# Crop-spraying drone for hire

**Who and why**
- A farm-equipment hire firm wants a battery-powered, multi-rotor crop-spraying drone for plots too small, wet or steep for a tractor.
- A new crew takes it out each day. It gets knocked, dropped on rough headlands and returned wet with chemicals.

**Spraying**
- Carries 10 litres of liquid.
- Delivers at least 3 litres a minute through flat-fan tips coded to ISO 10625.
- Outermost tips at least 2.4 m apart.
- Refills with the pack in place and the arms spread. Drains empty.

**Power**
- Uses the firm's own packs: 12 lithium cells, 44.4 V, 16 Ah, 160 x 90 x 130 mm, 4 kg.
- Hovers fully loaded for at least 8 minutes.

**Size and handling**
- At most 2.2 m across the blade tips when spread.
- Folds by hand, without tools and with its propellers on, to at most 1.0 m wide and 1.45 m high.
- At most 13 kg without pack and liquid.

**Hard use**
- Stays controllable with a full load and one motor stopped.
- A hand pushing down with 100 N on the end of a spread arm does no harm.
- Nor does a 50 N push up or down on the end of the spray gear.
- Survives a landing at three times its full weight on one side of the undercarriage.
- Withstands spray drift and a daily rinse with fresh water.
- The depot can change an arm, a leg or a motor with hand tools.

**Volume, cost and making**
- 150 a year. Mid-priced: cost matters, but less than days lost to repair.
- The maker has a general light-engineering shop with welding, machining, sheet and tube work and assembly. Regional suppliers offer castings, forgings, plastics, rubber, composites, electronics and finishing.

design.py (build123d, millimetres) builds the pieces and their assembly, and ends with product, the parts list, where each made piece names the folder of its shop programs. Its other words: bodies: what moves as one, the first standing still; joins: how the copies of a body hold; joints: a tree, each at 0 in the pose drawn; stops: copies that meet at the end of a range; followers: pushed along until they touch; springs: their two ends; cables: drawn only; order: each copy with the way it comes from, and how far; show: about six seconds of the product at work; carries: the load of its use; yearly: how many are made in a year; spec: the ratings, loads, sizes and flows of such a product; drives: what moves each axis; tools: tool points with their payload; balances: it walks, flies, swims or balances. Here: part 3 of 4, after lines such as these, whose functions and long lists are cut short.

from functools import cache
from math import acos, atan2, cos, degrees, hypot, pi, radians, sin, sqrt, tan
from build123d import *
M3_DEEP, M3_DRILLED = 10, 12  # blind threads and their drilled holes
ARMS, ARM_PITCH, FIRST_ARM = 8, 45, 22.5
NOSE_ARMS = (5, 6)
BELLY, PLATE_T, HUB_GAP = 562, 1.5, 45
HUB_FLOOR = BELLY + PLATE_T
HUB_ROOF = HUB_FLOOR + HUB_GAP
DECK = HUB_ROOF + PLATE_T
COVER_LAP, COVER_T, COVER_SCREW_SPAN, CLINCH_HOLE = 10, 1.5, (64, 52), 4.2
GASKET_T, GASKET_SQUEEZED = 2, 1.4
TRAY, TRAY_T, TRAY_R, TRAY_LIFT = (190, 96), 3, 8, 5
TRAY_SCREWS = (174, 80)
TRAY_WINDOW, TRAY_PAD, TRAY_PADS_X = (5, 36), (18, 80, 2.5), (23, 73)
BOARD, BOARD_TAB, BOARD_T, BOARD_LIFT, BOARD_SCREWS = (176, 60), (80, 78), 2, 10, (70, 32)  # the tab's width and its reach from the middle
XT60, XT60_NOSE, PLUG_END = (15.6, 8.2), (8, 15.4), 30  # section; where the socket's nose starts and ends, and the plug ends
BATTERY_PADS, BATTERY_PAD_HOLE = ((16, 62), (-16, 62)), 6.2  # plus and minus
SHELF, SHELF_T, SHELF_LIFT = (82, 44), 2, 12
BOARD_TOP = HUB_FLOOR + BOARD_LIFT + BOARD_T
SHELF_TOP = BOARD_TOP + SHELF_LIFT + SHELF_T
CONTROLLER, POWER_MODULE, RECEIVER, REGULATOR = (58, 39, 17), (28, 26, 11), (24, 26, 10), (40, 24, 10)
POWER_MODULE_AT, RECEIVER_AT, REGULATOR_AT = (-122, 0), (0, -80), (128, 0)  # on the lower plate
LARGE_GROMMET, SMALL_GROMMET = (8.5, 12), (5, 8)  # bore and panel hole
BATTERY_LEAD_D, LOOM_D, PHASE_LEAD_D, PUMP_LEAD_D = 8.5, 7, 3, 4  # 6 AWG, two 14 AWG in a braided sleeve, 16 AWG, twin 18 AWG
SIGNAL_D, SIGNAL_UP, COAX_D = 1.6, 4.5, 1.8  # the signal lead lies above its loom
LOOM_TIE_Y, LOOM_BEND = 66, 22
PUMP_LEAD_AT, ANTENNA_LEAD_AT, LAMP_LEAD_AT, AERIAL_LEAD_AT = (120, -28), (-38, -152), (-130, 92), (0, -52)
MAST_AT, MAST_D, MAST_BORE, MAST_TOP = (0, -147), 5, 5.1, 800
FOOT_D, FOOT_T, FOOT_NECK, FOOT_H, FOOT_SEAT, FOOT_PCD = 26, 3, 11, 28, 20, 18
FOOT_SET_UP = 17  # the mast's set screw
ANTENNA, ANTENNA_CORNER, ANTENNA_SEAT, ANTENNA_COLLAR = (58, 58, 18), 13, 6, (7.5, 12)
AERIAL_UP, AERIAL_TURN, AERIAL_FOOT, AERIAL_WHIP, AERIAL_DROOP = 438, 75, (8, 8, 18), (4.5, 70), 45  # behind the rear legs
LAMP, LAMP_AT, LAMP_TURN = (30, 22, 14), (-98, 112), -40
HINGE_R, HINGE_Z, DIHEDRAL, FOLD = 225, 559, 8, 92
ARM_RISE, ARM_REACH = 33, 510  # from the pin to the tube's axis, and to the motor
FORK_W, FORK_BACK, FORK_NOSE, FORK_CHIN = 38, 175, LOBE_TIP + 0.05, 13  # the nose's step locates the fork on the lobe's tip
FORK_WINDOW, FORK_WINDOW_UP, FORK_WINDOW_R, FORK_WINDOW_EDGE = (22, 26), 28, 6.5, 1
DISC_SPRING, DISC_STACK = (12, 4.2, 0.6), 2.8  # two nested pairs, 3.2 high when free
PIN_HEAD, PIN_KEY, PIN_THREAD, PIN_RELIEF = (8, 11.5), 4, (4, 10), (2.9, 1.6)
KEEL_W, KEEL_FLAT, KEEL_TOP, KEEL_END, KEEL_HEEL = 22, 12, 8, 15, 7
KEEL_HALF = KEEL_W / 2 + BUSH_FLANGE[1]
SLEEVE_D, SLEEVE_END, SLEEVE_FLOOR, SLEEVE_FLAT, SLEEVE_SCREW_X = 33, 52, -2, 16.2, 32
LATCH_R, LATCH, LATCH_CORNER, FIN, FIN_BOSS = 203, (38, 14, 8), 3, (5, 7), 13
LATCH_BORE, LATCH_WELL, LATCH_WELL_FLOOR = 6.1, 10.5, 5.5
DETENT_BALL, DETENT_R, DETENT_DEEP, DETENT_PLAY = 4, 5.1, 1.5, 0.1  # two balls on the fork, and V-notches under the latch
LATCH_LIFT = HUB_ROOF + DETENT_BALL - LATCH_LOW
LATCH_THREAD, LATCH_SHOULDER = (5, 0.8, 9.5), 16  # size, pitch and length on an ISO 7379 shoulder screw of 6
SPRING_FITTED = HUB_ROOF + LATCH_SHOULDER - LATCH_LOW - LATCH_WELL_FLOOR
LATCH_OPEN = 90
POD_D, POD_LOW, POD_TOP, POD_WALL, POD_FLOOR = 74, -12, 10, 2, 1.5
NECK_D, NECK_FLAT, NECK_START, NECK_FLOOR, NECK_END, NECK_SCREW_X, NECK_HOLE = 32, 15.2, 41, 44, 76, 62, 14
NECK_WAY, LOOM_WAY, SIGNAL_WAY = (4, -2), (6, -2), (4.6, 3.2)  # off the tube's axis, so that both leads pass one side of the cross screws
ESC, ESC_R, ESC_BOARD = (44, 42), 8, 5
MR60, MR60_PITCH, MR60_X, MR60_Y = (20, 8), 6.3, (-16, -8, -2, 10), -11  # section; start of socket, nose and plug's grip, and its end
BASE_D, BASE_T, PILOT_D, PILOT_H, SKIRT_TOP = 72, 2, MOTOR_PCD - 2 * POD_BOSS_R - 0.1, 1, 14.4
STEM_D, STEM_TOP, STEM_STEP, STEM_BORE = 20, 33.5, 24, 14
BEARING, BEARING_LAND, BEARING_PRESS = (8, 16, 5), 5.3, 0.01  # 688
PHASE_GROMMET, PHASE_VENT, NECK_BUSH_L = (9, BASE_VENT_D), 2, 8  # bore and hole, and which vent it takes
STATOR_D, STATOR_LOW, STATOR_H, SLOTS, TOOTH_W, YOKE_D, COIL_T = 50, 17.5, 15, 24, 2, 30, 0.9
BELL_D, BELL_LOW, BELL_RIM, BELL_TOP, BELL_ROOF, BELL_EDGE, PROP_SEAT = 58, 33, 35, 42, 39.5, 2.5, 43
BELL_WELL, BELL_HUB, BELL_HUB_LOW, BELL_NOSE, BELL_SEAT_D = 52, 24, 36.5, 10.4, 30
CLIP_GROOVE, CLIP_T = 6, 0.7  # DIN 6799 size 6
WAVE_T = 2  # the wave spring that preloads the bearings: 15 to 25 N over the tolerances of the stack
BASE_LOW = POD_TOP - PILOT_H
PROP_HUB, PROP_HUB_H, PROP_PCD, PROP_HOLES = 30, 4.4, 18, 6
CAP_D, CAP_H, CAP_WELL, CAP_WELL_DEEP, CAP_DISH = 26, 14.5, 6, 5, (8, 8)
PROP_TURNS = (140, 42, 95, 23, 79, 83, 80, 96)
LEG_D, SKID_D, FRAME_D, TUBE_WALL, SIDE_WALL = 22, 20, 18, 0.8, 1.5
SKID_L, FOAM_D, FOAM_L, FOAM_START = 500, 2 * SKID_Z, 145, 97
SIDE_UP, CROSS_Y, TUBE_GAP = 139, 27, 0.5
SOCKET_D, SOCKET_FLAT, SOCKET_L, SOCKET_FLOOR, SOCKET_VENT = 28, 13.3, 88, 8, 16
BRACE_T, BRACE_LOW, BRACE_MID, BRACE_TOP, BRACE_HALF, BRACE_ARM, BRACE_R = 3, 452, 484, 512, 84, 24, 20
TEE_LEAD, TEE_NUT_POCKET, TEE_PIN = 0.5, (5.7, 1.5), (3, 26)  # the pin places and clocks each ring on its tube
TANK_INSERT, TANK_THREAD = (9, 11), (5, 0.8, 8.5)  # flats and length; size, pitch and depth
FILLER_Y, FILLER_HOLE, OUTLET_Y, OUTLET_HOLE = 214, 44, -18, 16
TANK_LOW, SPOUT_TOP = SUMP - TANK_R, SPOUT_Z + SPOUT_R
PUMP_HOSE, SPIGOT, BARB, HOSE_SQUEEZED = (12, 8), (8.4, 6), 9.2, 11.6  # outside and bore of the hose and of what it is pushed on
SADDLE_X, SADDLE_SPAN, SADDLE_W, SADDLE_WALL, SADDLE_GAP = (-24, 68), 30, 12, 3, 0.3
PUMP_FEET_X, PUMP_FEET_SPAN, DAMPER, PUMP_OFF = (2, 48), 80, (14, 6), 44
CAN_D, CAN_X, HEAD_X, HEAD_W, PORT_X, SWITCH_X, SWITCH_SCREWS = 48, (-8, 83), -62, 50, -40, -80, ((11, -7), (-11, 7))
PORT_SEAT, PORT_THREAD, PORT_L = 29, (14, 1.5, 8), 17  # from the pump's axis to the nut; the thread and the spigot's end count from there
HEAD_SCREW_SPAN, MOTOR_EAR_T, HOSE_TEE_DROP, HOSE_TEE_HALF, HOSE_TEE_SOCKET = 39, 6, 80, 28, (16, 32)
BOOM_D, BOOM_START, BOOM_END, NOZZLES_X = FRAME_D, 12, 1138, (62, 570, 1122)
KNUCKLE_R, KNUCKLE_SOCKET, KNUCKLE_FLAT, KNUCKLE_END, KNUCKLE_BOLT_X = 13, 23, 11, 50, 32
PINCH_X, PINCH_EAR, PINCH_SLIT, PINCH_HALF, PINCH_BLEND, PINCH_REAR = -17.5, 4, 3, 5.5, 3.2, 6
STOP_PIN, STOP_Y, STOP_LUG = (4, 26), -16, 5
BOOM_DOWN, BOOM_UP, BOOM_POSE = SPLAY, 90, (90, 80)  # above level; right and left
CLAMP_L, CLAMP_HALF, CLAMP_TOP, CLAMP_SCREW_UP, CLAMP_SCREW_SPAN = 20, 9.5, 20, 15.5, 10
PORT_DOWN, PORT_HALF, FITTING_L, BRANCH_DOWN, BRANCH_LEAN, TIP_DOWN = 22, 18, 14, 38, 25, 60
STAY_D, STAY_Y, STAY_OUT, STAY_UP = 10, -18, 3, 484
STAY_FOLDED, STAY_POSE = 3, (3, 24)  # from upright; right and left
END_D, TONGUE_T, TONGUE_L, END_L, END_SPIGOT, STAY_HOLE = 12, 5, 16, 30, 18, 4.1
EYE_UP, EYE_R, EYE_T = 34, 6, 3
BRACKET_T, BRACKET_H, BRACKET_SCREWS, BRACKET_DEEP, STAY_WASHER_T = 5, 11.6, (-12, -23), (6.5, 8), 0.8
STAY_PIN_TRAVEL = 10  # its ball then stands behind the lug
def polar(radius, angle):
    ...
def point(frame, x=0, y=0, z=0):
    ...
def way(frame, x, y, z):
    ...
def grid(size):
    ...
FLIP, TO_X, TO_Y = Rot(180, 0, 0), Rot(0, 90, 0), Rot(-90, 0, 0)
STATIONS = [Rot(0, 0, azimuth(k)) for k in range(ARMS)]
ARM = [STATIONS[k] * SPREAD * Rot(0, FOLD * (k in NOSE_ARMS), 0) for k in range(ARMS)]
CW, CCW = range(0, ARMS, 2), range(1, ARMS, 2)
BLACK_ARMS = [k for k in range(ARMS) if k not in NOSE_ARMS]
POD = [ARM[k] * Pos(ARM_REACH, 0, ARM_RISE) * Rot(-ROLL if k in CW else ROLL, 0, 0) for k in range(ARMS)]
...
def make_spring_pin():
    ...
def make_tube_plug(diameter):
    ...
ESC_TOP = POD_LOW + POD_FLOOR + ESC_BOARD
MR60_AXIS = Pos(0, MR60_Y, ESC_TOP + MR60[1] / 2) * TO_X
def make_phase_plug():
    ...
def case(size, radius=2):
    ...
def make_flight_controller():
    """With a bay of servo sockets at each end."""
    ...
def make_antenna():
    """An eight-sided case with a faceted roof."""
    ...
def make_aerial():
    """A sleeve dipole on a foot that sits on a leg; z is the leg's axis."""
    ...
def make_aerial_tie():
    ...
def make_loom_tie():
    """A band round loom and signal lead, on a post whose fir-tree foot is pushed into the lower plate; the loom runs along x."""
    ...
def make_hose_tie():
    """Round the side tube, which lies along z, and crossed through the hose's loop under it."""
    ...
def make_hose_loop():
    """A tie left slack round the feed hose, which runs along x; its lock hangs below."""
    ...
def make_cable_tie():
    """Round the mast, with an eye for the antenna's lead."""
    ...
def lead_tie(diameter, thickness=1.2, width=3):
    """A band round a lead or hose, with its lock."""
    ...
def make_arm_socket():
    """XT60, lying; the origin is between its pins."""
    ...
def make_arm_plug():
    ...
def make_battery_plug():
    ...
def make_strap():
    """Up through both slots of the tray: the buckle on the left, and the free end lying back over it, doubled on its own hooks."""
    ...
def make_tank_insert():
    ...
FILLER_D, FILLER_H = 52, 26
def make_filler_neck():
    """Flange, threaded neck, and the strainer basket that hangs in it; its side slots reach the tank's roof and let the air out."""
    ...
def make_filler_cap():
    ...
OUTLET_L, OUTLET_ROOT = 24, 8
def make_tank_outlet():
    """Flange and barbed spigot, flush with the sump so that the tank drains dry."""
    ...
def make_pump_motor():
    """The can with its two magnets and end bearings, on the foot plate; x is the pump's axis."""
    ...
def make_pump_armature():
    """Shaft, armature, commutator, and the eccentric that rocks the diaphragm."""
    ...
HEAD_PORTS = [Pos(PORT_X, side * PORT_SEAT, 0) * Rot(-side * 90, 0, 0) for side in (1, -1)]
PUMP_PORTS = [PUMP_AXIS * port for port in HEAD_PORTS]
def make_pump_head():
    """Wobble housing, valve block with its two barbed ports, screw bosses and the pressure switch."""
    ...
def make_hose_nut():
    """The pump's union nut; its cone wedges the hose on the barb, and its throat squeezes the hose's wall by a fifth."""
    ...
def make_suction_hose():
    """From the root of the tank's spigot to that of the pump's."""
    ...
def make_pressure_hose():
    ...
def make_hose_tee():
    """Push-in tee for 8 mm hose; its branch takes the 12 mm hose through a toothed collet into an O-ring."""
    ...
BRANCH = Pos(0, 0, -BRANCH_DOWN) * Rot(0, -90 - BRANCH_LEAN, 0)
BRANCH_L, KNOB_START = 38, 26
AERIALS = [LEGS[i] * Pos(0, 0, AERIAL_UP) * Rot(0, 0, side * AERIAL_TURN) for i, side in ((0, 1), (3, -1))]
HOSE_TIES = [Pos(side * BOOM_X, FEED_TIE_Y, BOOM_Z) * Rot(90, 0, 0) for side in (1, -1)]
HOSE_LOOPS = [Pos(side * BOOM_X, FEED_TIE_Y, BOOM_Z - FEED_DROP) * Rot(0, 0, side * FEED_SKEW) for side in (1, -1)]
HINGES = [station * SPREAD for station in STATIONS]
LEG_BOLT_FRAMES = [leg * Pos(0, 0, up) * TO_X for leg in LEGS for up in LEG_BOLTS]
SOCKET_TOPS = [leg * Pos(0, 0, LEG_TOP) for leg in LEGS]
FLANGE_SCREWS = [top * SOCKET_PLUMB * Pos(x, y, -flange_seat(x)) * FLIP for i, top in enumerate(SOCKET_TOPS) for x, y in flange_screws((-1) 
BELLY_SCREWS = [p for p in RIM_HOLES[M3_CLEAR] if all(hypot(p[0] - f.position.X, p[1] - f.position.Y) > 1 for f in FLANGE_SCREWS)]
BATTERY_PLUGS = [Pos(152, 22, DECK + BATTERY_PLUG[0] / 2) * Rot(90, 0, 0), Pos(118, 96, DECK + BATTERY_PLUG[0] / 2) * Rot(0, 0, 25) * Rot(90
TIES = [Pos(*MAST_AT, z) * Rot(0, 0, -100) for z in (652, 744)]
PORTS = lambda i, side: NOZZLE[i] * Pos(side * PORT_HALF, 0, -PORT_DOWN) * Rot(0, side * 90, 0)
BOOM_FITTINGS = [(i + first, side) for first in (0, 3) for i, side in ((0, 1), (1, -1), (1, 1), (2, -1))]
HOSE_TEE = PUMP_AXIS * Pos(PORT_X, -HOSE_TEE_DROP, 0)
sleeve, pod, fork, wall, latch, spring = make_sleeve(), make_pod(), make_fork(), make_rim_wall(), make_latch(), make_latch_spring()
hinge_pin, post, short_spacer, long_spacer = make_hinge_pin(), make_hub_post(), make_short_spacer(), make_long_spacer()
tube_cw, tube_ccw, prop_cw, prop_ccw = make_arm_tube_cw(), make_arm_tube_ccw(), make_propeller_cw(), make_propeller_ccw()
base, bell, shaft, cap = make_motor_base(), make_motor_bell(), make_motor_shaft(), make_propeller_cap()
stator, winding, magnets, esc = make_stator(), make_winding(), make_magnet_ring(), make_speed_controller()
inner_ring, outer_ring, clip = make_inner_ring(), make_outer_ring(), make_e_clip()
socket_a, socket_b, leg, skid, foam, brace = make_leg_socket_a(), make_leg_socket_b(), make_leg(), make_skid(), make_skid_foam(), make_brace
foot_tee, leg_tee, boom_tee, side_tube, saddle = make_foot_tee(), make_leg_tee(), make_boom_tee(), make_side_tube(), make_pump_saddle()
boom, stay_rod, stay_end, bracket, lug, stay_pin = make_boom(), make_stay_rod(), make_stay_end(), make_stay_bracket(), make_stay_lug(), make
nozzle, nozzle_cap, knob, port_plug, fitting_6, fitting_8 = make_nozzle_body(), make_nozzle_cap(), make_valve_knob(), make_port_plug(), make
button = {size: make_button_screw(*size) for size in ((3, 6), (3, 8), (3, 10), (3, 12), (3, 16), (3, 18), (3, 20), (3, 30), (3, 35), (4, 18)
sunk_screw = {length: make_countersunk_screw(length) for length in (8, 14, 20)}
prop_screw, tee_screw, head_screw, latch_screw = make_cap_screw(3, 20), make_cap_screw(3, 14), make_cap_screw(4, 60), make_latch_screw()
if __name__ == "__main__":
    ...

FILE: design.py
    standoff, lock_nut_3, lock_nut_4, tank_insert, stop_pin = make_standoff(), make_lock_nut(3), make_lock_nut(4), make_tank_insert(), make_stop_pin()
    hinge_bush, disc_springs, ball, clinch_nut, spring_pin = make_hinge_bush(), make_disc_springs(), make_detent_ball(), make_clinch_nut(), make_spring_pin()
    knuckle, pivot_bush, aerial, aerial_tie, loom_tie, hose_tie = make_boom_knuckle(), make_pivot_bush(), make_aerial(), make_aerial_tie(), make_loom_tie(), make_hose_tie()
    stay_washer, damper, tray_pad, phase_plug = tube(9, 4.3, STAY_WASHER_T), tube(DAMPER[0], 4.2, DAMPER[1]), case(TRAY_PAD, 1), make_phase_plug()
    large_grommet, small_grommet, skid_plug, boom_plug = make_grommet(*LARGE_GROMMET), make_grommet(*SMALL_GROMMET), make_tube_plug(SKID_D), make_tube_plug(BOOM_D)
    arm_socket, arm_plug, battery_plug, tie, hose_nut = make_arm_socket(), make_arm_plug(), make_battery_plug(), make_cable_tie(), make_hose_nut()
    phase_grommet, neck_bush, hose_loop = make_grommet(*PHASE_GROMMET, PILOT_H + BASE_T), make_neck_bush(), make_hose_loop()
    wave_washer, battery_tie, pod_tie = tube(BELL_NOSE, BEARING[0] + 0.2, WAVE_T), lead_tie(BATTERY_LEAD_D), lead_tie(LOOM_D, 1)
    tube_seat = Pos(SLEEVE_FLOOR, 0, ARM_RISE) * TO_X
    bearing_seats = (BASE_LOW, STEM_TOP - BEARING[2])
    clamp_screws = lambda i, y: [NOZZLE[i] * Pos(x, y, z) * Rot(90, 0, 0) for x, z in CLAMP_SCREWS]

    assembly = Compound(children=[
        Pos(0, 0, BELLY) * make_lower_plate(),  # Lower plate-1
        Pos(0, 0, HUB_ROOF) * make_upper_plate(),  # Upper plate-1
        *[Rot(0, 0, k * ARM_PITCH) * Pos(0, 0, HUB_FLOOR) * wall for k in range(ARMS)],  # Rim wall
        *[s * Pos(HINGE_R, 0, HINGE_Z) * fork for s in STATIONS],  # Fork
        *[Pos(*p, BELLY) * FLIP * button[3, 8] for p in BELLY_SCREWS],  # Belly screw
        *[s * Pos(*p, DECK) * button[3, 8] for s in STATIONS for p in FORK_SCREWS],  # Deck screw
        *[Pos(*p, HUB_FLOOR) * post for p in grid(TRAY_SCREWS)],  # Hub post
        *[Pos(*p, HUB_ROOF) * FLIP * clinch_nut for p in COVER_SCREWS],  # Cover nut
        Pos(0, 0, DECK) * make_hatch_gasket(),  # Hatch gasket-1
        Pos(0, 0, DECK + GASKET_SQUEEZED) * make_hatch_cover(),  # Hatch cover-1
        *[Pos(*p, DECK + GASKET_SQUEEZED + COVER_T) * button[3, 8] for p in COVER_SCREWS],  # Cover screw
        *[Pos(*p, DECK) * short_spacer for p in grid(TRAY_SCREWS)],  # Tray spacer
        Pos(0, 0, DECK + TRAY_LIFT) * make_battery_tray(),  # Battery tray-1
        *[Pos(side * x, 0, DECK + TRAY_LIFT + TRAY_T) * tray_pad for x in TRAY_PADS_X for side in (1, -1)],  # Tray pad
        *[Pos(*p, DECK + TRAY_LIFT + TRAY_T) * button[3, 16] for p in grid(TRAY_SCREWS)],  # Tray screw
        make_strap(),  # Battery strap-1
        *[Pos(*p, BELLY) * FLIP * button[3, 6] for p in grid(BOARD_SCREWS)],  # Board screw
        *[Pos(*p, HUB_FLOOR) * standoff for p in grid(BOARD_SCREWS)],  # Board standoff
        Pos(0, 0, BOARD_TOP - BOARD_T) * make_power_board(),  # Power board-1
        *[outlet * arm_socket for outlet in OUTLETS],  # Arm socket
        *[outlet * arm_plug for outlet in OUTLETS],  # Arm plug
        *[place * loom_tie for place in LOOM_TIES],  # Loom tie
        *[Pos(*p, BOARD_TOP) * long_spacer for p in grid(BOARD_SCREWS)],  # Shelf spacer
        Pos(0, 0, SHELF_TOP - SHELF_T) * make_avionics_shelf(),  # Avionics shelf-1
        *[Pos(*p, SHELF_TOP) * button[3, 20] for p in grid(BOARD_SCREWS)],  # Stack screw
        Pos(0, 0, SHELF_TOP) * make_flight_controller(),  # Flight controller-1
        Pos(*POWER_MODULE_AT, HUB_FLOOR) * case(POWER_MODULE),  # Power module-1
        Pos(*RECEIVER_AT, HUB_FLOOR) * case(RECEIVER),  # Receiver-1
        *[place * aerial for place in AERIALS],  # Aerial
        *[place * Pos(0, 0, AERIAL_FOOT[2] - 6) * aerial_tie for place in AERIALS],  # Aerial tie
        Pos(*REGULATOR_AT, HUB_FLOOR) * case(REGULATOR),  # Pump regulator-1
        *[Pos(*p, HUB_ROOF) * large_grommet for p in BATTERY_PADS],  # Battery grommet
        *[Pos(*p, z) * small_grommet for p, z in ((ANTENNA_LEAD_AT, HUB_ROOF), (LAMP_LEAD_AT, HUB_ROOF), (PUMP_LEAD_AT, BELLY), (AERIAL_LEAD_AT, BELLY))],  # Lead grommet
        *[Pos(*p, HUB_ROOF - 1.2) * FLIP * battery_tie for p in BATTERY_PADS],  # Relief tie
        Pos(*PUMP_LEAD_AT, HUB_FLOOR + 1.2) * lead_tie(PUMP_LEAD_D),  # Small relief tie-1
        BATTERY_PLUGS[0] * battery_plug,  # Plus plug-1
        BATTERY_PLUGS[1] * battery_plug,  # Minus plug-1
        Pos(*LAMP_AT, DECK) * Rot(0, 0, LAMP_TURN) * case(LAMP),  # Status lamp-1
        Pos(*MAST_AT, DECK) * make_mast_foot(),  # Mast foot-1
        *[Pos(*MAST_AT) * Pos(*p, DECK + FOOT_T) * button[3, 10] for p in FOOT_SCREWS],  # Mast screw
        *[Pos(*MAST_AT) * Pos(*p, HUB_ROOF) * FLIP * lock_nut_3 for p in FOOT_SCREWS],  # Mast nut
        Pos(*MAST_AT, MAST_LOW) * make_mast(),  # Mast-1
        Pos(*MAST_AT, DECK + FOOT_SET_UP) * Pos(FOOT_NECK / 2, 0, 0) * TO_X * make_set_screw(),  # Mast set screw-1
        *[place * tie for place in TIES],  # Cable tie
        Pos(*MAST_AT, MAST_TOP - ANTENNA_SEAT) * make_antenna(),  # Antenna-1

        Pos(*MAST_AT, MAST_TOP - ANTENNA_SEAT) * FLIP * tube(ANTENNA_COLLAR[0], MAST_BORE, ANTENNA_COLLAR[1]),  # Antenna collar-1
        *[s * Pos(LATCH_R, side * DETENT_R, HUB_ROOF + DETENT_BALL / 2) * ball for s in STATIONS for side in (1, -1)],  # Detent ball
        *[place * latch for place in LATCHES],  # Latch
        *[place * Pos(0, 0, LATCH_WELL_FLOOR) * spring for place in LATCHES],  # Latch spring
        *[place * Pos(0, 0, LATCH_WELL_FLOOR + SPRING_FITTED) * latch_screw for place in LATCHES],  # Latch screw
        *[place * Rot(90, 0, 0) * Pos(0, 0, KEEL_HALF) * hinge_pin for place in HINGES],  # Hinge pin
        *[place * TO_Y * Pos(0, 0, FORK_W / 2) * disc_springs for place in HINGES],  # Hinge spring
        *[place * TO_Y * Pos(0, 0, FORK_W / 2 + DISC_STACK) * lock_nut_4 for place in HINGES],  # Hinge nut
        *[arm * Rot(side * 90, 0, 0) * Pos(0, 0, KEEL_W / 2) * hinge_bush for arm in ARM for side in (1, -1)],  # Hinge bush
        *[ARM[k] * sleeve for k in BLACK_ARMS],  # Black sleeve
        *[ARM[k] * sleeve for k in NOSE_ARMS],  # Red sleeve
        *[arm * Pos(SLEEVE_SCREW_X, 0, ARM_RISE + SLEEVE_FLAT) * button[3, SLEEVE_SCREW_L] for arm in ARM],  # Sleeve screw
        *[ARM[k] * tube_seat * tube_cw for k in CW],  # Arm tube CW
        *[ARM[k] * tube_seat * tube_ccw for k in CCW],  # Arm tube CCW
        *[POD[k] * pod for k in BLACK_ARMS],  # Black pod
        *[POD[k] * pod for k in NOSE_ARMS],  # Red pod
        *[place * Pos(-NECK_SCREW_X, 0, NECK_FLAT) * button[3, 35] for place in POD],  # Pod screw
        *[place * Pos(-NECK_SCREW_X, 0, -NECK_FLAT) * FLIP * lock_nut_3 for place in POD],  # Pod nut
        *[place * esc for place in POD],  # Speed controller
        *[place * MR60_AXIS * Pos(0, 0, MR60_X[1]) * phase_plug for place in POD],  # Phase plug
        *[place * NECK_BUSH_SEAT * neck_bush for place in POD],  # Neck bush
        *[place * Pos(NECK_BUSH_L + 3 - NECK_FLOOR, *LOOM_WAY) * TO_X * Rot(0, 0, 180) * pod_tie for place in POD],  # Pod tie
        *[place * base for place in POD],  # Motor base
        *[place * Pos(*BASE_VENT_PLACES[PHASE_VENT], BASE_LOW) * phase_grommet for place in POD],  # Phase grommet
        *[place * Pos(*p, POD_TOP + BASE_T) * button[3, 8] for place in POD for p in MOTOR_SCREWS],  # Motor screw
        *[place * Pos(0, 0, STATOR_LOW) * stator for place in POD],  # Stator
        *[place * Pos(0, 0, STATOR_LOW) * winding for place in POD],  # Winding
        *[place * Pos(0, 0, z) * outer_ring for place in POD for z in bearing_seats],  # Bearing outer ring
        *[place * Pos(0, 0, z) * inner_ring for place in ROTOR for z in bearing_seats],  # Bearing inner ring
        *[place * shaft for place in ROTOR],  # Motor shaft
        *[place * Pos(0, 0, BASE_LOW - CLIP_T) * clip for place in ROTOR],  # Shaft clip
        *[place * Pos(0, 0, STEM_TOP) * wave_washer for place in ROTOR],  # Wave washer
        *[place * bell for place in ROTOR],  # Motor bell
        *[place * magnets for place in ROTOR],  # Magnet ring
        *[ROTOR[k] * Pos(0, 0, PROP_SEAT) * prop_cw for k in CW],  # Propeller CW
        *[ROTOR[k] * Pos(0, 0, PROP_SEAT) * prop_ccw for k in CCW],  # Propeller CCW
        *[place * Pos(0, 0, PROP_SEAT + PROP_HUB_H) * cap for place in ROTOR],  # Propeller cap
        *[place * Pos(*p, PROP_SEAT + PROP_HUB_H + CAP_H - CAP_WELL_DEEP) * prop_screw for place in ROTOR for p in PROP_SCREWS],  # Propeller screw
        *[top * socket_a for top in SOCKET_TOPS[0::2]],  # Leg socket A
        *[top * socket_b for top in SOCKET_TOPS[1::2]],  # Leg socket B
        *[place * sunk_screw[14] for place in FLANGE_SCREWS],  # Socket screw
        *[place * Pos(0, 0, LEG_LOW) * leg for place in LEGS],  # Leg
        *[place * Pos(0, 0, SOCKET_FLAT) * button[3, 35] for place in LEG_BOLT_FRAMES],  # Leg bolt
        *[place * Pos(0, 0, -SOCKET_FLAT - BRACE_T) * FLIP * lock_nut_3 for place in LEG_BOLT_FRAMES],  # Leg nut
        *[place * brace for place in BRACE],  # Brace
        *[side * TO_Y * Pos(0, 0, -SKID_L / 2) * skid for side in SIDE],  # Skid
        *[side * Rot(end * 90, 0, 0) * Pos(0, 0, FOAM_START) * foam for side in SIDE for end in (-1, 1)],  # Skid foam
        *[side * Rot(end * 90, 0, 0) * Pos(0, 0, SKID_L / 2) * skid_plug for side in SIDE for end in (-1, 1)],  # Skid plug
        *[place * foot_tee for place in FOOT_TEES],  # Foot tee
        *[place * leg_tee for place in LEG_TEES],  # Leg tee
        *[place * boom_tee for place in BOOM_TEES],  # Boom tee
        *[place * Pos(0, 0, TEE_FACE) * tee_screw for place in TEE_BOLTS],  # Tee screw
        *[place * FLIP * Pos(0, 0, TEE_FACE - TEE_NUT_POCKET[1]) * Rot(0, 0, 30) * lock_nut_3 for place in TEE_BOLTS],  # Tee nut
        *[place * Pos(0, 0, -TEE_PIN[1] / 2) * spring_pin for place in TEE_PINS],  # Tee pin
        *[place * side_tube for place in SIDE_TUBES],  # Side tube
        *[place * Pos(0, 0, -STOP_PIN[1] / 2) * stop_pin for place in STOP_PINS],  # Stop pin
        *[place * hose_tie for place in HOSE_TIES],  # Hose tie
        *[place * hose_loop for place in HOSE_LOOPS],  # Hose loop
        Pos(-CROSS_L / 2, CROSS_Y, BOOM_Z) * TO_X * make_cross_tube(),  # Cross tube-1
        make_tank(),  # Tank-1
        *[place * tank_insert for place in TANK_INSERTS],  # Tank insert
        *[place * Pos(0, 0, BRACE_T) * button[5, 10] for place in TANK_INSERTS],  # Tank screw
        Pos(0, FILLER_Y, SPOUT_TOP) * make_filler_neck(),  # Filler neck-1
        Pos(0, FILLER_Y, SPOUT_TOP + FILLER_H) * make_filler_cap(),  # Filler cap-1
        Pos(0, OUTLET_Y, TANK_LOW) * make_tank_outlet(),  # Tank outlet-1
        make_suction_hose(),  # Suction hose-1
        Pos(0, OUTLET_Y, TANK_LOW - OUTLET_ROOT - 5.5) * lead_tie(HOSE_SQUEEZED, 0.7, 5),  # Hose clip-1
        PUMP * Pos(0, 0, FRAME_D / 2) * make_pump_plate(),  # Pump plate-1
        *[PUMP * Plane((x, 0, 0), x_dir=(0, 1, 0), z_dir=(1, 0, 0)).location * saddle for x in SADDLE_X],  # Pump saddle
        *[PUMP * Pos(*p, PUMP_FACE) * button[3, 12] for p in SADDLE_SCREWS],  # Saddle screw
        *[PUMP * Pos(*p, PUMP_FACE) * damper for p in PUMP_FEET],  # Pump damper
        *[PUMP * Pos(*p, PUMP_OFF - CAN_D / 2 + 1) * button[4, 18] for p in PUMP_FEET],  # Pump screw
        *[PUMP * Pos(*p, FRAME_D / 2) * FLIP * lock_nut_4 for p in PUMP_FEET],  # Pump nut
        PUMP_AXIS * make_pump_motor(),  # Pump motor-1
        PUMP_AXIS * make_pump_armature(),  # Pump armature-1
        PUMP_AXIS * make_pump_head(),  # Pump head-1
        *[PUMP_AXIS * Pos(HEAD_X, *p) * Rot(0, -90, 0) * head_screw for p in HEAD_SCREWS],  # Head screw
        *[PUMP_AXIS * Pos(SWITCH_X, *p) * Rot(0, -90, 0) * button[3, 8] for p in SWITCH_SCREWS],  # Switch screw
        *[port * hose_nut for port in PUMP_PORTS],  # Hose nut
        PUMP_PORTS[1] * Pos(0, 0, PORT_THREAD[2]) * make_pressure_hose(),  # Pressure hose-1
        HOSE_TEE * make_hose_tee(),  # Hose tee-1
        *[place * knuckle for place in KNUCKLES],  # Boom knuckle
        *[place * TO_Y * Pos(0, 0, KNUCKLE_REAR) * pivot_bush for place in KNUCKLES],  # Pivot bush
        *[place * Pos(PINCH_X, PINCH_Y, PINCH_HALF) * button[3, 16] for place in KNUCKLES],  # Pinch screw
        *[place * Pos(PINCH_X, PINCH_Y, -PINCH_HALF) * FLIP * lock_nut_3 for place in KNUCKLES],  # Pinch nut
        *[place * Pos(KNUCKLE_BOLT_X, -KNUCKLE_FLAT, 0) * Rot(90, 0, 0) * button[3, 30] for place in KNUCKLES],  # Boom bolt
        *[place * Pos(KNUCKLE_BOLT_X, KNUCKLE_FLAT, 0) * TO_Y * lock_nut_3 for place in KNUCKLES],  # Boom nut
        *[place * FLIP * boom for place in BOOM],  # Boom
        *[place * Pos(BOOM_END, 0, 0) * TO_X * boom_plug for place in BOOM],  # Boom plug
        *[place * nozzle for place in NOZZLE],  # Nozzle body
        *[place * Pos(0, 0, -TIP_DOWN) * FLIP * nozzle_cap for place in NOZZLE],  # Nozzle cap
        *[place * BRANCH * Pos(0, 0, KNOB_START) * knob for place in NOZZLE],  # Valve knob
        *[PORTS(i, -1) * fitting_8 for i in (0, 3)],  # Feed fitting
        *[PORTS(i, side) * fitting_6 for i, side in BOOM_FITTINGS],  # Boom fitting
        *[PORTS(i, 1) * port_plug for i in (2, 5)],  # Port plug
        *[place * button[3, 18] for i in (0, 2, 3, 5) for place in clamp_screws(i, -CLAMP_HALF)],  # Nozzle screw
        *[NOZZLE[i] * Pos(0, -CLAMP_HALF, 0) * Rot(90, 0, 0) * lug for i in (1, 4)],  # Stay lug
        *[place * sunk_screw[20] for i in (1, 4) for place in clamp_screws(i, -CLAMP_HALF - EYE_T)],  # Lug screw
        *[place * bracket for place in BRACKET],  # Stay bracket
        *[place * Pos(*p, 0) * FLIP * sunk_screw[8] for place in BRACE for p in BRACE_SUNK],  # Bracket screw
        *[place * Pos(0, 0, z) * stay_washer for place in BRACKET for z in (BRACKET_T, BRACKET_MID + TONGUE_T / 2)],  # Stay washer
        *[place * Pos(0, 0, BRACKET_MID + TONGUE_T / 2 + STAY_WASHER_T) * button[4, 18] for place in BRACKET],  # Stay bolt
        *[place * FLIP * lock_nut_4 for place in BRACKET],  # Stay nut
        *[place * Pos(x, 0, 0) * Rot(0, turn, 0) * stay_end for place in STAY for x, turn in ((0, 90), (STAY_L, -90))],  # Stay end
        *[place * Pos(END_L, 0, 0) * TO_X * stay_rod for place in STAY],  # Stay rod
        *[place * Pos(0, 0, STAY_D / 2) * button[3, 16] for place in ROD_BOLTS],  # Rod screw
        *[place * FLIP * Pos(0, 0, STAY_D / 2) * lock_nut_3 for place in ROD_BOLTS],  # Rod nut
        *[place * Pos(STAY_L, TONGUE_T / 2, 0) * Rot(90, 0, 0) * stay_pin for place in STAY],  # Stay pin
    ])


# The product
def copies(name, count, first=1):
    return [f"{name}-{first + i}" for i in range(count)]


def of_arm(k, name, count=1):
    return copies(name, count, k * count + 1)


def coloured(k, name):
    return f"Red {name}-{NOSE_ARMS.index(k) + 1}" if k in NOSE_ARMS else f"Black {name}-{BLACK_ARMS.index(k) + 1}"


def handed(k, name):
    return f"{name} {'CW' if k in CW else 'CCW'}-{k // 2 + 1}"


def made(folder, material, finish):
    return {"folder": folder, "material": material, "finish": finish}


def bought(name, finish, material, grams, **more):
    return {"bought": name, "finish": finish, "material": material, "grams": grams, **more}


def thread(male, d, pitch, start, end):
    return {"male": male, "d": d, "pitch": pitch, "from": list(start), "to": list(end)}


def m3(frames, depth):
    return [thread(False, 3, 0.5, point(f), point(f, z=-depth)) for f in frames]


ALU, HARD_ALU, LAMINATE, NYLON, STAINLESS = "aluminium 6061-T6", "aluminium 7075-T6", "phenolic laminate", "PA6-GF30", "stainless steel 304"
BLACK, RED, CARBON, BLACK_PLASTIC = "#18181a anodised", "#b3201c anodised", "#252528 anodised", "#1b1b1d plastic"
MOTOR_KIT = "frameless outrunner motor 5015, 24 slots, 28 magnets, 170 rpm/V, 50.4 V, 700 W and 1300 W for 10 seconds"
ANTENNA_UNIT = "satellite antenna with compass and mast collar, 5 V"
PUMP_UNIT = "DC motor 12 V 60 W with diaphragm pump head, 3.6 l/min at 3 bar, and pressure switch for 5 bar"
NOZZLE_UNIT = "flat fan spray nozzle 110-015 with strainer, drip valve and clamp for 18 mm tube"
FILLER_UNIT = "spin-weld filler neck 52 mm with strainer and vented cap"
EVERY_ARM, SIDES = range(ARMS), ("right", "left")
LEG_SOCKETS = ["Leg socket A-1", "Leg socket B-1", "Leg socket A-2", "Leg socket B-2"]

PIECES = {
    "Lower plate": made("lower_plate", HARD_ALU, CARBON),
    "Upper plate": made("upper_plate", HARD_ALU, CARBON),
    "Battery tray": made("battery_tray", LAMINATE, "#252528 plastic"),
    "Hatch cover": made("hatch_cover", LAMINATE, "#252528 plastic"),
    "Hatch gasket": made("hatch_gasket", "foam", "#303032 foam"),
    "Avionics shelf": made("avionics_shelf", LAMINATE, "#252528 plastic"),
    "Brace": made("brace", LAMINATE, "#252528 plastic"),
    "Pump plate": made("pump_plate", LAMINATE, "#b99a5c plastic"),
    "Rim wall": made("rim_wall", "ASA", BLACK_PLASTIC),
    "Fork": {**made("fork", ALU, BLACK), "threads": m3([Pos(x, y, FORK_TOP) for x, y in FORK_HOLES] + [Pos(x, y, FORK_LOW) * FLIP for x, y in FORK_HOLES], M3_DEEP)
             + [thread(False, *LATCH_THREAD[:2], (LATCH_R - HINGE_R, 0, FORK_TOP), (LATCH_R - HINGE_R, 0, FORK_TOP - M3_DEEP))]},
    "Hub post": made("hub_post", ALU, RED),
    "Tray spacer": made("short_spacer", ALU, RED),
    "Shelf spacer": made("long_spacer", ALU, RED),
    "Power board": made("power_board", "FR4", "green"),
    "Mast foot": made("mast_foot", ALU, BLACK),
    "Mast": made("mast", HARD_ALU, CARBON),
    "Latch": made("latch", ALU, "#d8261c anodised"),
    "Latch spring": made("latch_spring", STAINLESS, "stainless steel"),
    "Hinge pin": {**made("hinge_pin", "stainless steel 420", "stainless steel"),
                  "threads": [thread(True, PIN_THREAD[0], 0.7, (0, 0, -PIN_SHANK - PIN_RELIEF[1]), (0, 0, -PIN_SHANK - PIN_THREAD[1]))]},
    "Black sleeve": made("sleeve", ALU, BLACK),
    "Red sleeve": made("sleeve", ALU, "#8f1a1c anodised"),
    "Arm tube CW": made("arm_tube_cw", ALU, CARBON),
    "Arm tube CCW": made("arm_tube_ccw", ALU, CARBON),
    "Black pod": made("pod", ALU, BLACK),
    "Red pod": made("pod", ALU, "#8f1a1c anodised"),
    "Motor base": made("motor_base", ALU, BLACK),
    "Motor bell": made("motor_bell", ALU, BLACK),  # balanced with its magnet ring to G 6.3 on a balancer, which is not listed
    "Motor shaft": made("motor_shaft", "stainless steel 420", "stainless steel"),
    "Propeller cap": made("propeller_cap", ALU, BLACK),
    "Leg socket A": made("leg_socket_a", ALU, BLACK),
    "Leg socket B": made("leg_socket_b", ALU, BLACK),
    "Leg": made("leg", ALU, CARBON),
    "Skid": made("skid", ALU, CARBON),
    "Skid foam": made("skid_foam", "foam", "#303032 foam"),
    "Side tube": made("side_tube", ALU, CARBON),
    "Cross tube": made("cross_tube", ALU, CARBON),
    "Foot tee": made("foot_tee", NYLON, BLACK_PLASTIC),
    "Leg tee": made("leg_tee", NYLON, BLACK_PLASTIC),
    "Boom tee": made("boom_tee", NYLON, BLACK_PLASTIC),
    "Tank": made("tank", "HDPE", "#e6e4d8 plastic"),
    "Pump saddle": made("pump_saddle", ALU, BLACK),
    "Boom knuckle": made("boom_knuckle", ALU, BLACK),
    "Boom": made("boom", HARD_ALU, CARBON),
    "Stay rod": made("stay_rod", ALU, CARBON),
    "Stay end": made("stay_end", ALU, BLACK),
    "Stay bracket": made("stay_bracket", ALU, BLACK),
    "Stay lug": made("stay_lug", ALU, "aluminium"),
    **{name: {"bought": size, "finish": "stainless steel", "material": STAINLESS} for name, size in {
        "Belly screw": "ISO7380 M3x8", "Deck screw": "ISO7380 M3x8", "Motor screw": "ISO7380 M3x8", "Mast screw": "ISO7380 M3x10", "Saddle screw": "ISO7380 M3x12",
        "Tray screw": "ISO7380 M3x16", "Nozzle screw": "ISO7380 M3x18", "Stack screw": "ISO7380 M3x20", "Sleeve screw": "ISO7380 M3x35", "Pod screw": "ISO7380 M3x35",
        "Leg bolt": "ISO7380 M3x35", "Pump screw": "ISO7380 M4x18", "Stay bolt": "ISO7380 M4x18", "Tank screw": "ISO7380 M5x10", "Tee screw": "ISO4762 M3x14",
        "Propeller screw": "ISO4762 M3x20", "Head screw": "ISO4762 M4x60", "Bracket screw": "ISO10642 M3x8", "Socket screw": "ISO10642 M3x14", "Lug screw": "ISO10642 M3x20",
        "Board screw": "ISO7380 M3x6", "Rod screw": "ISO7380 M3x16", "Mast set screw": "ISO4026 M3x3", "Cover screw": "ISO7380 M3x8", "Switch screw": "ISO7380 M3x8",
        "Pinch screw": "ISO7380 M3x16", "Boom bolt": "ISO7380 M3x30", "Pinch nut": "ISO10511 M3", "Boom nut": "ISO10511 M3", "Detent ball": "BALL 4",
        "Pod nut": "ISO10511 M3", "Tee nut": "ISO10511 M3", "Rod nut": "ISO10511 M3", "Mast nut": "ISO10511 M3", "Leg nut": "ISO10511 M3",
        "Hinge nut": "ISO10511 M4", "Pump nut": "ISO10511 M4", "Stay nut": "ISO10511 M4", "Stop pin": "ISO2338 4x26", "Shaft clip": "DIN6799 6"}.items()},
    "Cover nut": {"bought": "CLINCH M3", "finish": "stainless steel", "material": "stainless steel 17-4PH"},  # the hardened kind, which clinches into 7075
    "Stay washer": {"bought": "NYLON M4"},
    "Bearing inner ring": {"bought": "BEARING 688"},
    "Bearing outer ring": {"bought": "BEARING 688"},
    "Latch screw": bought("socket shoulder screw ISO 7379 6 x 16, M5, 17-4PH H900", "stainless steel", "stainless steel 17-4PH", 7.3,
                          threads=[thread(True, *LATCH_THREAD[:2], (0, 0, -LATCH_SHOULDER), (0, 0, -LATCH_SHOULDER - LATCH_THREAD[2]))]),
    "Hinge bush": bought("flanged plain bearing 5 x 7 x 11", "#4a4a4c plastic", NYLON, 0.4),
    "Hinge spring": bought("stack of four disc springs DIN 2093 12 x 4.2 x 0.6, 800 N at 2.8", "stainless steel", "stainless spring steel 301", 1.9),
    "Pivot bush": bought("slit flanged plain bearing 18 x 20 x 25", BLACK_PLASTIC, "acetal (POM)", 2.3),
    "Tee pin": bought("slotted spring pin ISO 8752 3 x 26", "stainless steel", "stainless spring steel 301", 0.9),
    "Propeller CW": bought("balanced carbon propeller 21 x 8, clockwise", "#3b3836 plastic", "carbon fibre", 52),
    "Propeller CCW": bought("balanced carbon propeller 21 x 8, counter-clockwise", "#3b3836 plastic", "carbon fibre", 52),
    "Tray pad": bought("self-adhesive non-slip foam pad 18 x 80 x 2.5", "#141416 foam", "foam", 0.8),
    "Pump damper": bought("rubber damping bush 4 x 14 x 6", "black rubber", "rubber EPDM", 1),
    "Battery grommet": bought("grommet 8.5 mm for a 12 mm hole", "black rubber", "rubber EPDM", 0.5),
    "Lead grommet": bought("grommet 5 mm for an 8 mm hole", "black rubber", "rubber EPDM", 0.3),
    "Phase grommet": bought("grommet 9 mm for a 12 mm hole", "black rubber", "rubber EPDM", 0.5),
    "Neck bush": bought("two-hole cable sealing plug for a 14 mm hole", "black rubber", "rubber EPDM", 1.2),
    "Skid plug": bought("tube end plug 20 mm", BLACK_PLASTIC, "LDPE", 2),
    "Boom plug": bought("tube end plug 18 mm", BLACK_PLASTIC, "LDPE", 1.5),
    "Board standoff": bought("hexagon standoff M3 x 10, tapped through", "brass", "brass C360", 1.7, threads=m3([Pos(0, 0, BOARD_LIFT)], BOARD_LIFT)),
    "Wave washer": bought("multi-turn wave spring 8.2 x 10.4, 4 free, 20 N at 2", "stainless steel", "stainless spring steel 301", 0.2),
    "Hose clip": bought("ear clamp for 12 mm hose", "stainless steel", STAINLESS, 1),
    "Suction hose": {**bought("polyurethane hose 12 x 8, 10 bar", "#c9ced6 plastic", "TPU", 11), "tube": PUMP_HOSE[0]},
    "Pressure hose": {**bought("polyurethane hose 12 x 8, 10 bar, 27 long", "#c9ced6 plastic", "TPU", 2), "tube": PUMP_HOSE[0]},
    "Relief tie": bought("cable tie 3 mm", BLACK_PLASTIC, "PA6", 0.2),
    "Small relief tie": bought("cable tie 3 mm", BLACK_PLASTIC, "PA6", 0.2),
    "Cable tie": bought("cable tie 3 mm", "white plastic", "PA6", 0.2),
    "Aerial tie": bought("cable tie 3 mm", "white plastic", "PA6", 0.3),
    "Hose tie": bought("cable tie 3 mm", "white plastic", "PA6", 0.3),
    "Hose loop": bought("cable tie 3 mm", "white plastic", "PA6", 0.3),
    "Pod tie": bought("cable tie 3 mm", BLACK_PLASTIC, "PA6", 0.2),
    "Loom tie": bought("releasable stand-off cable tie with fir-tree foot for a 4.8 mm hole", BLACK_PLASTIC, "PA6", 0.6),
    "Battery strap": {**bought("non-slip hook-and-loop battery strap 25 x 800 with buckle", "#b6dc2c fabric", "fabric", 24), "flexible": True},
    "Stator": bought(MOTOR_KIT, "dark grey steel", "electrical steel M270-35A", 92),
    "Winding": bought(MOTOR_KIT, "copper", "copper", 48),
    "Magnet ring": bought(MOTOR_KIT, "#18181a paint", "mild steel S235", 70),
    "Speed controller": bought("potted brushless speed controller 14S 60 V 40 A, 100 V surge, with MR60 socket", "#23302a plastic", "FR4", 30),
    "Flight controller": bought("flight controller 5 V 2 W with gyroscopes, accelerometers and barometer", "aluminium", ALU, 60),
    "Power module": bought("potted power module, up to 100 V in, 5 V 3 A out, with voltage sensor", "#3a3a3e plastic", "ABS", 22),
    "Receiver": bought("splash-proof radio receiver 2.4 GHz, 9 channels, 5 V, with two aerial sockets", BLACK_PLASTIC, "ABS", 10),
    "Aerial": bought("sleeve dipole aerial 2.4 GHz with foot and coaxial lead", BLACK_PLASTIC, "ABS", 3),
    "Pump regulator": bought("potted switching regulator, up to 100 V in, 12 V 6 A out, with signal input", "#2a4a9a plastic", "FR4", 24),
    "Antenna": bought(ANTENNA_UNIT, "white plastic", "ASA", 41),
    "Antenna collar": bought(ANTENNA_UNIT, BLACK, ALU, 1),
    "Status lamp": bought("LED status lamp 5 V 1 W", "#a9abb0 plastic", "PC", 12),
    "Arm socket": bought("XT60PW-F board socket, 30 A continuous and 60 A peak", "#e8b818 plastic", "PA6", 4),
    "Arm plug": bought("XT60H-M plug, 30 A continuous and 60 A peak", "#e8b818 plastic", "PA6", 3.5),
    "Phase plug": bought("MR60-M three-pole plug, 30 A continuous and 60 A peak", "#e8b818 plastic", "PA6", 4),
    "Plus plug": bought("anti-spark battery plug 10 mm, 250 A", "#d8341c plastic", "PA6", 20),
    "Minus plug": bought("battery plug 10 mm, 250 A", BLACK_PLASTIC, "PA6", 18),
    "Tank insert": bought("blind hexagon mould-in insert M5", "brass", "brass C360", 5,
                          threads=[thread(False, *TANK_THREAD[:2], (0, 0, 0), (0, 0, -TANK_THREAD[2]))]),
    "Filler neck": bought(FILLER_UNIT, "#e6e4d8 plastic", "HDPE", 20, threads=[thread(True, FILLER_D, 4, (0, 0, FILLER_H), (0, 0, 8))]),
    "Filler cap": bought(FILLER_UNIT, BLACK_PLASTIC, "PP", 18, threads=[thread(False, FILLER_D, 4, (0, 0, -16), (0, 0, 0))]),
    "Tank outlet": bought("spin-weld outlet with barbed spigot for 12 x 8 hose", "#e6e4d8 plastic", "HDPE", 4),
    "Pump motor": bought(PUMP_UNIT, "zinc steel", "steel DC01", 230,
                         threads=[thread(False, 4, 0.7, (CAN_X[0], *p), (CAN_X[0] + MOTOR_EAR_T, *p)) for p in HEAD_SCREWS]),
    "Pump armature": bought(PUMP_UNIT, "copper", "electrical steel M400-50A", 130),
    "Pump head": bought(PUMP_UNIT, BLACK_PLASTIC, "PP-GF30", 100,
                        threads=[thread(True, *PORT_THREAD[:2], point(port, z=PORT_THREAD[2]), point(port, z=-2)) for port in HEAD_PORTS]
                        + m3([Pos(SWITCH_X, y, z) * Rot(0, -90, 0) for y, z in SWITCH_SCREWS], M3_DEEP)),
    "Hose nut": bought("union nut M14 with clamping cone for 12 x 8 hose", "#2484d0 plastic", "PP", 3, threads=[thread(False, *PORT_THREAD[:2], (0, 0, 0), (0, 0, PORT_THREAD[2]))]),
    "Hose tee": bought("push-in reducing tee, 12 mm hose to two of 8 mm, 10 bar", BLACK_PLASTIC, "acetal (POM)", 14),  # collets and O-rings are drawn as one with it
    "Nozzle body": bought(NOZZLE_UNIT, BLACK_PLASTIC, "PP-GF30", 28,
                          threads=[thread(False, 3, 0.5, (x, 0.75, z), (x, CLAMP_HALF, z)) for x, z in CLAMP_SCREWS]
                          + [thread(False, 9.7, 0.907, (side * PORT_HALF, 0, -PORT_DOWN), (side * (PORT_HALF - 8), 0, -PORT_DOWN)) for side in (1, -1)]
                          + [thread(True, 17, 1.5, (0, 0, -TIP_DOWN - 14), (0, 0, -TIP_DOWN)), thread(True, 24, 1.5, point(BRANCH, z=BRANCH_L), point(BRANCH, z=KNOB_START))]),
    # The strainers, seals and valves inside pump and nozzles are left undrawn
    "Nozzle cap": bought(NOZZLE_UNIT, "#1fa058 plastic", "acetal (POM)", 9, threads=[thread(False, 17, 1.5, (0, 0, 0), (0, 0, 14))]),
    "Valve knob": bought(NOZZLE_UNIT, BLACK_PLASTIC, "PP-GF30", 9, threads=[thread(False, 24, 1.5, (0, 0, 0), (0, 0, BRANCH_L - KNOB_START))]),
    "Feed fitting": bought("push-in fitting G1/8 for 8 mm hose", "brass", "brass CW617N", 8, threads=[thread(True, 9.7, 0.907, (0, 0, 0), (0, 0, -6))]),
    "Boom fitting": bought("push-in fitting G1/8 for 6 mm hose", "brass", "brass CW617N", 8, threads=[thread(True, 9.7, 0.907, (0, 0, 0), (0, 0, -6))]),
    "Port plug": bought("blanking plug G1/8", BLACK_PLASTIC, "PP", 1, threads=[thread(True, 9.7, 0.907, (0, 0, 0), (0, 0, -6))]),
    "Stay pin": bought("detent pin 4 x 12 with spring ball, ring and wire lanyard", "stainless steel", STAINLESS, 4),  # the ball, 3 behind the tip, is left undrawn
}


def arm_copies(k):
    return [coloured(k, "sleeve"), handed(k, "Arm tube"), coloured(k, "pod"), *of_arm(k, "Motor screw", 4), *of_arm(k, "Bearing outer ring", 2), *of_arm(k, "Hinge bush", 2),
            *[f"{name}-{k + 1}" for name in ("Sleeve screw", "Pod screw", "Pod nut", "Speed controller", "Phase plug", "Neck bush", "Pod tie", "Motor base", "Phase grommet", "Stator", "Winding")]]


def rotor_copies(k):
    return [handed(k, "Propeller"), *of_arm(k, "Propeller screw", 2), *of_arm(k, "Bearing inner ring", 2),
            *[f"{name}-{k + 1}" for name in ("Motor shaft", "Shaft clip", "Wave washer", "Motor bell", "Magnet ring", "Propeller cap")]]


def boom_copies(i):
    return [*[f"{name}-{i + 1}" for name in ("Boom knuckle", "Pivot bush", "Pinch screw", "Pinch nut", "Boom bolt", "Boom nut", "Boom", "Boom plug", "Feed fitting", "Port plug", "Stay lug")],
            *[c for name, count in (("Nozzle body", 3), ("Nozzle cap", 3), ("Valve knob", 3), ("Boom fitting", 4), ("Nozzle screw", 4), ("Lug screw", 2)) for c in of_arm(i, name, count)]]

BODIES = {"frame": ["Lower plate-1"],
          **{f"arm {k + 1}": arm_copies(k) for k in EVERY_ARM},
          **{f"rotor {k + 1}": rotor_copies(k) for k in EVERY_ARM},
          **{f"latch {k + 1}": [f"Latch-{k + 1}"] for k in EVERY_ARM},
          **{f"{side} boom": boom_copies(i) for i, side in enumerate(SIDES)},
          **{f"{side} stay": [f"Stay rod-{i + 1}", *[c for name in ("Stay end", "Rod screw", "Rod nut") for c in of_arm(i, name, 2)]] for i, side in enumerate(SIDES)},
          **{f"{side} stay pin": [f"Stay pin-{i + 1}"] for i, side in enumerate(SIDES)},
          "pump rotor": ["Pump armature-1"]}

# Every screw that has no lock nut is set with threadlocker, which is not listed
TEES = [*[(f"Foot tee-{i + 1}", f"Skid-{i // 2 + 1}", f"Leg-{i + 1}") for i in range(4)], *[(f"Leg tee-{i + 1}", f"Leg-{i + 1}", f"Side tube-{i // 2 + 1}") for i in range(4)],
        *[(f"Boom tee-{i}", f"Side tube-{i}", "Cross tube-1") for i in (1, 2)]]  # each with the tubes in its ring and its stem
JOINS = [*[[f"Arm socket-{k + 1}", "Power board-1", "solder"] for k in EVERY_ARM],
         *[[f"{a}-{k + 1}", f"{b}-{k + 1}", "press"] for k in EVERY_ARM for a, b in (("Arm plug", "Arm socket"), ("Phase plug", "Speed controller"))],
         ["Flight controller-1", "Avionics shelf-1", "glue"], ["Status lamp-1", "Upper plate-1", "glue"],
         *[[name, "Lower plate-1", "glue"] for name in ("Pump regulator-1", "Power module-1", "Receiver-1")],
         *[[tie, "Lower plate-1", "press"] for tie in copies("Loom tie", ARMS)], *[[nut, "Upper plate-1", "press"] for nut in copies("Cover nut", len(COVER_SCREWS))],
         *[[pad, "Battery tray-1", "glue"] for pad in copies("Tray pad", 4)],
         ["Plus plug-1", "Upper plate-1", "rests"], ["Minus plug-1", "Upper plate-1", "rests"],
         ["Antenna-1", "Mast-1", "glue"], *[[tie, "Mast-1", "tie"] for tie in copies("Cable tie", 2)],
         *[[f"Aerial tie-{i}", held, "tie"] for i, leg_name in ((1, "Leg-1"), (2, "Leg-4")) for held in (leg_name, f"Aerial-{i}")],
         *[[handed(k, "Arm tube"), coloured(k, name), "glue"] for k in EVERY_ARM for name in ("sleeve", "pod")],
         *[[bush, coloured(k, "sleeve"), "press"] for k in EVERY_ARM for bush in of_arm(k, "Hinge bush", 2)],
         *[[f"{name}-{k + 1}", coloured(k, "pod"), how] for k in EVERY_ARM for name, how in (("Speed controller", "glue"), ("Neck bush", "press"))],
         *[[f"{a}-{k + 1}", f"{b}-{k + 1}", how] for k in EVERY_ARM
           for a, b, how in (("Stator", "Motor base", "glue"), ("Magnet ring", "Motor bell", "glue"), ("Motor shaft", "Motor bell", "press"), ("Shaft clip", "Motor shaft", "snap"))],
         *[[ring, f"Motor base-{k + 1}", "press"] for k in EVERY_ARM for ring in of_arm(k, "Bearing outer ring", 2)],
         *[[name, held, "clamp"] for name, *tubes in TEES for held in tubes], *[[f"Tee pin-{i}", bar, "press"] for i, (_, bar, _) in enumerate(TEES, 1)],
         *[[f"Skid foam-{i + 1}", f"Skid-{i // 2 + 1}", "glue"] for i in range(4)], *[[f"Skid plug-{i + 1}", f"Skid-{i // 2 + 1}", "press"] for i in range(4)],
         *[join for i in (1, 2) for join in (
             [f"Boom-{i}", f"Boom knuckle-{i}", "glue"], [f"Boom knuckle-{i}", f"Pivot bush-{i}", "clamp"],
             [f"Hose tie-{i}", f"Side tube-{i}", "tie"], [f"Hose loop-{i}", f"Hose tie-{i}", "linked"],
             [f"Stop pin-{i}", f"Side tube-{i}", "press"], [f"Boom plug-{i}", f"Boom-{i}", "press"], [f"Pump saddle-{i}", "Cross tube-1", "clamp"])],
         *[[f"Nozzle body-{i + 1}", f"Boom-{i // 3 + 1}", "clamp"] for i in range(6)],
         *[[f"Stay end-{i + 1}", f"Stay rod-{i // 2 + 1}", "glue"] for i in range(4)],
         *[["Tank-1", insert, "overmould"] for insert in copies("Tank insert", 4)], ["Filler neck-1", "Tank-1", "weld"], ["Tank outlet-1", "Tank-1", "weld"],
         ["Suction hose-1", "Tank outlet-1", "press"], ["Hose clip-1", "Suction hose-1", "crimp"], ["Suction hose-1", "Pump head-1", "press"],
         ["Pressure hose-1", "Pump head-1", "press"], ["Hose tee-1", "Pressure hose-1", "press"]]


def fold_range(k):
    return [-FOLD, 0] if k in NOSE_ARMS else [0, FOLD]


def across(k):
    """The turn that lays a propeller across its arm."""
    return 90 - PROP_TURNS[k]


def before_folding(k):
    """Open the latch and lay the blades across; a folded neighbour goes up first."""
    neighbours = {f"fold {n + 1}": -FOLD for n in NOSE_ARMS[::-1] if n > k >= NOSE_ARMS[0] - 1 or n == k - 1 == NOSE_ARMS[1]}
    return neighbours if k in NOSE_ARMS else {f"latch {k + 1}.turn": LATCH_OPEN, f"rotor {k + 1}": across(k), **neighbours}


BOOM_RANGES = [[rise - BOOM_UP, rise - BOOM_DOWN] for rise in BOOM_POSE]
STAY_RANGES = [[STAY_FOLDED - lean, round(STAY_DOWN - lean, 2)] for lean in STAY_POSE]
CLEAR_OF_BOOM = [{"rotor 8": -PROP_TURNS[7], "rotor 1": 180 - PROP_TURNS[0]}, {"rotor 5": -PROP_TURNS[4]}]  # the blades beside a boom lie along their arms

JOINTS = [
    *[{"name": f"latch {k + 1}", "type": "turn-slide", "on": "frame", "moves": f"latch {k + 1}", "at": point(LATCHES[k]), "axis": [0, 0, 1],
       "range": {"slide": [0, round(LATCH_LIFT, 2)], "turn": [-180, 180]}, "holds_by": [f"Detent ball-{2 * k + 1}", f"Latch-{k + 1}"]} for k in EVERY_ARM],
    *[{"name": f"fold {k + 1}", "type": "hinge", "on": "frame", "moves": f"arm {k + 1}", "at": point(ARM[k]), "axis": way(ARM[k], 0, 1, 0), "range": fold_range(k),
       "after": before_folding(k), **({} if k in NOSE_ARMS else {"holds_by": [f"Latch-{k + 1}", coloured(k, "sleeve")]})} for k in EVERY_ARM],
    *[{"name": f"rotor {k + 1}", "type": "hinge", "on": f"arm {k + 1}", "moves": f"rotor {k + 1}", "at": point(POD[k]), "axis": way(POD[k], 0, 0, 1),
       **({"after": {**before_folding(k), f"fold {k + 1}": -FOLD}} if k in NOSE_ARMS else {})} for k in EVERY_ARM],
    *[joint for i, side in enumerate(SIDES) for joint in (
        {"name": f"{side} boom", "type": "hinge", "on": "frame", "moves": f"{side} boom", "at": point(BOOM[i]), "axis": way(BOOM[i], 0, 1, 0), "range": BOOM_RANGES[i],
         "after": CLEAR_OF_BOOM[i], "holds_by": [f"Pivot bush-{i + 1}", f"Side tube-{i + 1}"]},
        {"name": f"{side} stay", "type": "hinge", "on": "frame", "moves": f"{side} stay", "at": point(STAY[i]), "axis": way(STAY[i], 0, 1, 0), "range": STAY_RANGES[i],
         "after": {**CLEAR_OF_BOOM[i], f"{side} boom": BOOM_RANGES[i][1]}, "holds_by": [f"Stay washer-{2 * i + 1}", f"Stay end-{2 * i + 1}"]},
        {"name": f"{side} stay pin", "type": "slide", "on": f"{side} stay", "moves": f"{side} stay pin", "at": point(STAY[i], STAY_L), "axis": way(STAY[i], 0, 1, 0),
         "range": [0, STAY_PIN_TRAVEL], "comes_out": True, "holds_by": [f"Stay pin-{i + 1}", f"Stay end-{2 * i + 2}"],
         "after": {**CLEAR_OF_BOOM[i], f"{side} boom": BOOM_RANGES[i][1], f"{side} stay": STAY_RANGES[i][1]}})],
    {"name": "pump", "type": "hinge", "on": "frame", "moves": "pump rotor", "at": point(PUMP_AXIS), "axis": [1, 0, 0]}]

STOPS = [*[{"joint": f"fold {k + 1}", "at": end, "between": [coloured(k, "sleeve"), f"Fork-{k + 1}"]} for k in EVERY_ARM for end in fold_range(k)],
         *[{"joint": f"{side} boom", "at": end, "between": [f"Boom knuckle-{i + 1}", f"Stop pin-{i + 1}"]} for i, side in enumerate(SIDES) for end in BOOM_RANGES[i]],
         *[{"joint": f"{side} stay", "at": end, "between": [f"Stay end-{2 * i + 1}", f"Stay bracket-{i + 1}"]} for i, side in enumerate(SIDES) for end in STAY_RANGES[i]],
         *[{"joint": f"{side} stay pin", "at": STAY_PIN_TRAVEL, "between": [f"Stay pin-{i + 1}", f"Stay end-{2 * i + 2}"]} for i, side in enumerate(SIDES)]]


def lead(diameter, finish, *through):
    return {"d": diameter, "finish": finish, "through": list(through)}


def via(body, frame, place, heading=None):
    return [body, point(frame, *place), *([way(frame, *heading)] if heading else [])]


WORLD, UP, DOWN, OUT, BACK = Pos(), (0, 0, 1), (0, 0, -1), (1, 0, 0), (-1, 0, 0)
RED_WIRE, BLACK_WIRE, SIGNAL_WIRE, GREY_WIRE, HOSE = "#d0301c rubber", "black rubber", "#e07820 rubber", "#b8b8bc rubber", "#c9ced6 plastic"


def through_arm(k, up, beside_screws, end):
    """From behind the fork, through its window, the sleeve and the tube, on one side of both cross screws, and through the pod's seal."""
    body, (y, z) = f"arm {k + 1}", beside_screws
    return [via("frame", HINGES[k], (-52, 0, FORK_WINDOW_UP + up), OUT), via("frame", HINGES[k], (-22, 0, ARM_RISE + z), OUT),
            via(body, ARM[k], (0, 0, ARM_RISE + z), OUT), via(body, ARM[k], (SLEEVE_SCREW_X, y, ARM_RISE + z), OUT),
            via(body, POD[k], (-NECK_END, y, z), OUT), via(body, POD[k], (NECK_BUSH_L + 3 - NECK_FLOOR, y, z), OUT), via(body, POD[k], end)]


def slack(k, up):
    """From its tie, a spread arm's loom lies in a loop that gives the 53 mm which folding draws out; a move is a length, or a turn to the left."""
    moves = [("length", 26), ("turn", -90), ("turn", -90), ("length", 14), ("turn", 112.5)] if k in BEAM_ARMS else [("turn", 85), ("turn", -95), ("turn", -95), ("turn", 82.5)]
    hand, here = QUARTERS[k][0] * QUARTERS[k][1], LOOM_TIES[k] * Pos(0, 0, up)
    frames = [here * Pos(-3, 0, 0), here]
    for kind, size in [] if k in NOSE_ARMS else moves:
        centre = Pos(0, LOOM_BEND if hand * size > 0 else -LOOM_BEND, 0)
        frames.append(frames[-1] * (Pos(size, 0, 0) if kind == "length" else centre * Rot(0, 0, hand * size) * centre.inverse()))
    return [via("frame", frame, (0, 0, 0), OUT) for frame in frames]


def arm_loom(k):
    return lead(LOOM_D, BLACK_WIRE, via("frame", OUTLETS[k], (PLUG_END, 0, XT60[1] / 2), OUT), *slack(k, 0), *through_arm(k, 0, LOOM_WAY, (1 - ESC[0] / 2, *LOOM_WAY)))


def arm_signal(k):
    (sx, sy), high = QUARTERS[k], SHELF_TOP + CONTROLLER[2] / 2
    bay = via("frame", WORLD, (sx * (CONTROLLER[0] / 2 - 1), sy * (4 if k in BEAM_ARMS else 11), high), (sx, 0, 0))
    return lead(SIGNAL_D, SIGNAL_WIRE, bay, via("frame", OUTLETS[k], (8, 0, high - BOARD_TOP - 2), OUT), *slack(k, SIGNAL_UP),
                *through_arm(k, SIGNAL_UP, SIGNAL_WAY, (4 - ESC[0] / 2, 0.6, ESC_TOP + SIGNAL_D / 2)))


def phase_lead(k, i):
    """From the plug round the pod and up through the grommet, long enough to lay the motor beside the pod."""
    body, (vent_x, vent_y), low = f"arm {k + 1}", BASE_VENT_PLACES[PHASE_VENT], ESC_TOP + MR60[1] / 2
    start, top, (x, y) = MR60_Y - i * MR60_PITCH, vent_y + i * (PHASE_LEAD_D + 0.2), polar(2, 120 * i)
    return lead(PHASE_LEAD_D, BLACK_WIRE, via(body, POD[k], (MR60_X[3], start, low), OUT), via(body, POD[k], (MR60_X[3] + (top - start) / 2, (start + top) / 2, low), (0, 1, 0)),
                via(body, POD[k], (MR60_X[3], top, low), BACK), via(body, POD[k], (vent_x + x + 3.2 * PHASE_LEAD_D, vent_y + 1.2 * y, low), BACK),
                via(body, POD[k], (vent_x + x, vent_y + y, BASE_LOW - 1), UP), via(body, POD[k], (vent_x + x, vent_y + y, STATOR_LOW - 3), UP))


def battery_lead(i, finish, over):
    return lead(BATTERY_LEAD_D, finish, *[via("frame", WORLD, (*BATTERY_PADS[i], z), UP) for z in (BOARD_TOP, DECK + 2)],
                *[via("frame", WORLD, *p) for p in over], via("frame", BATTERY_PLUGS[i], (0, 0, 0), UP))
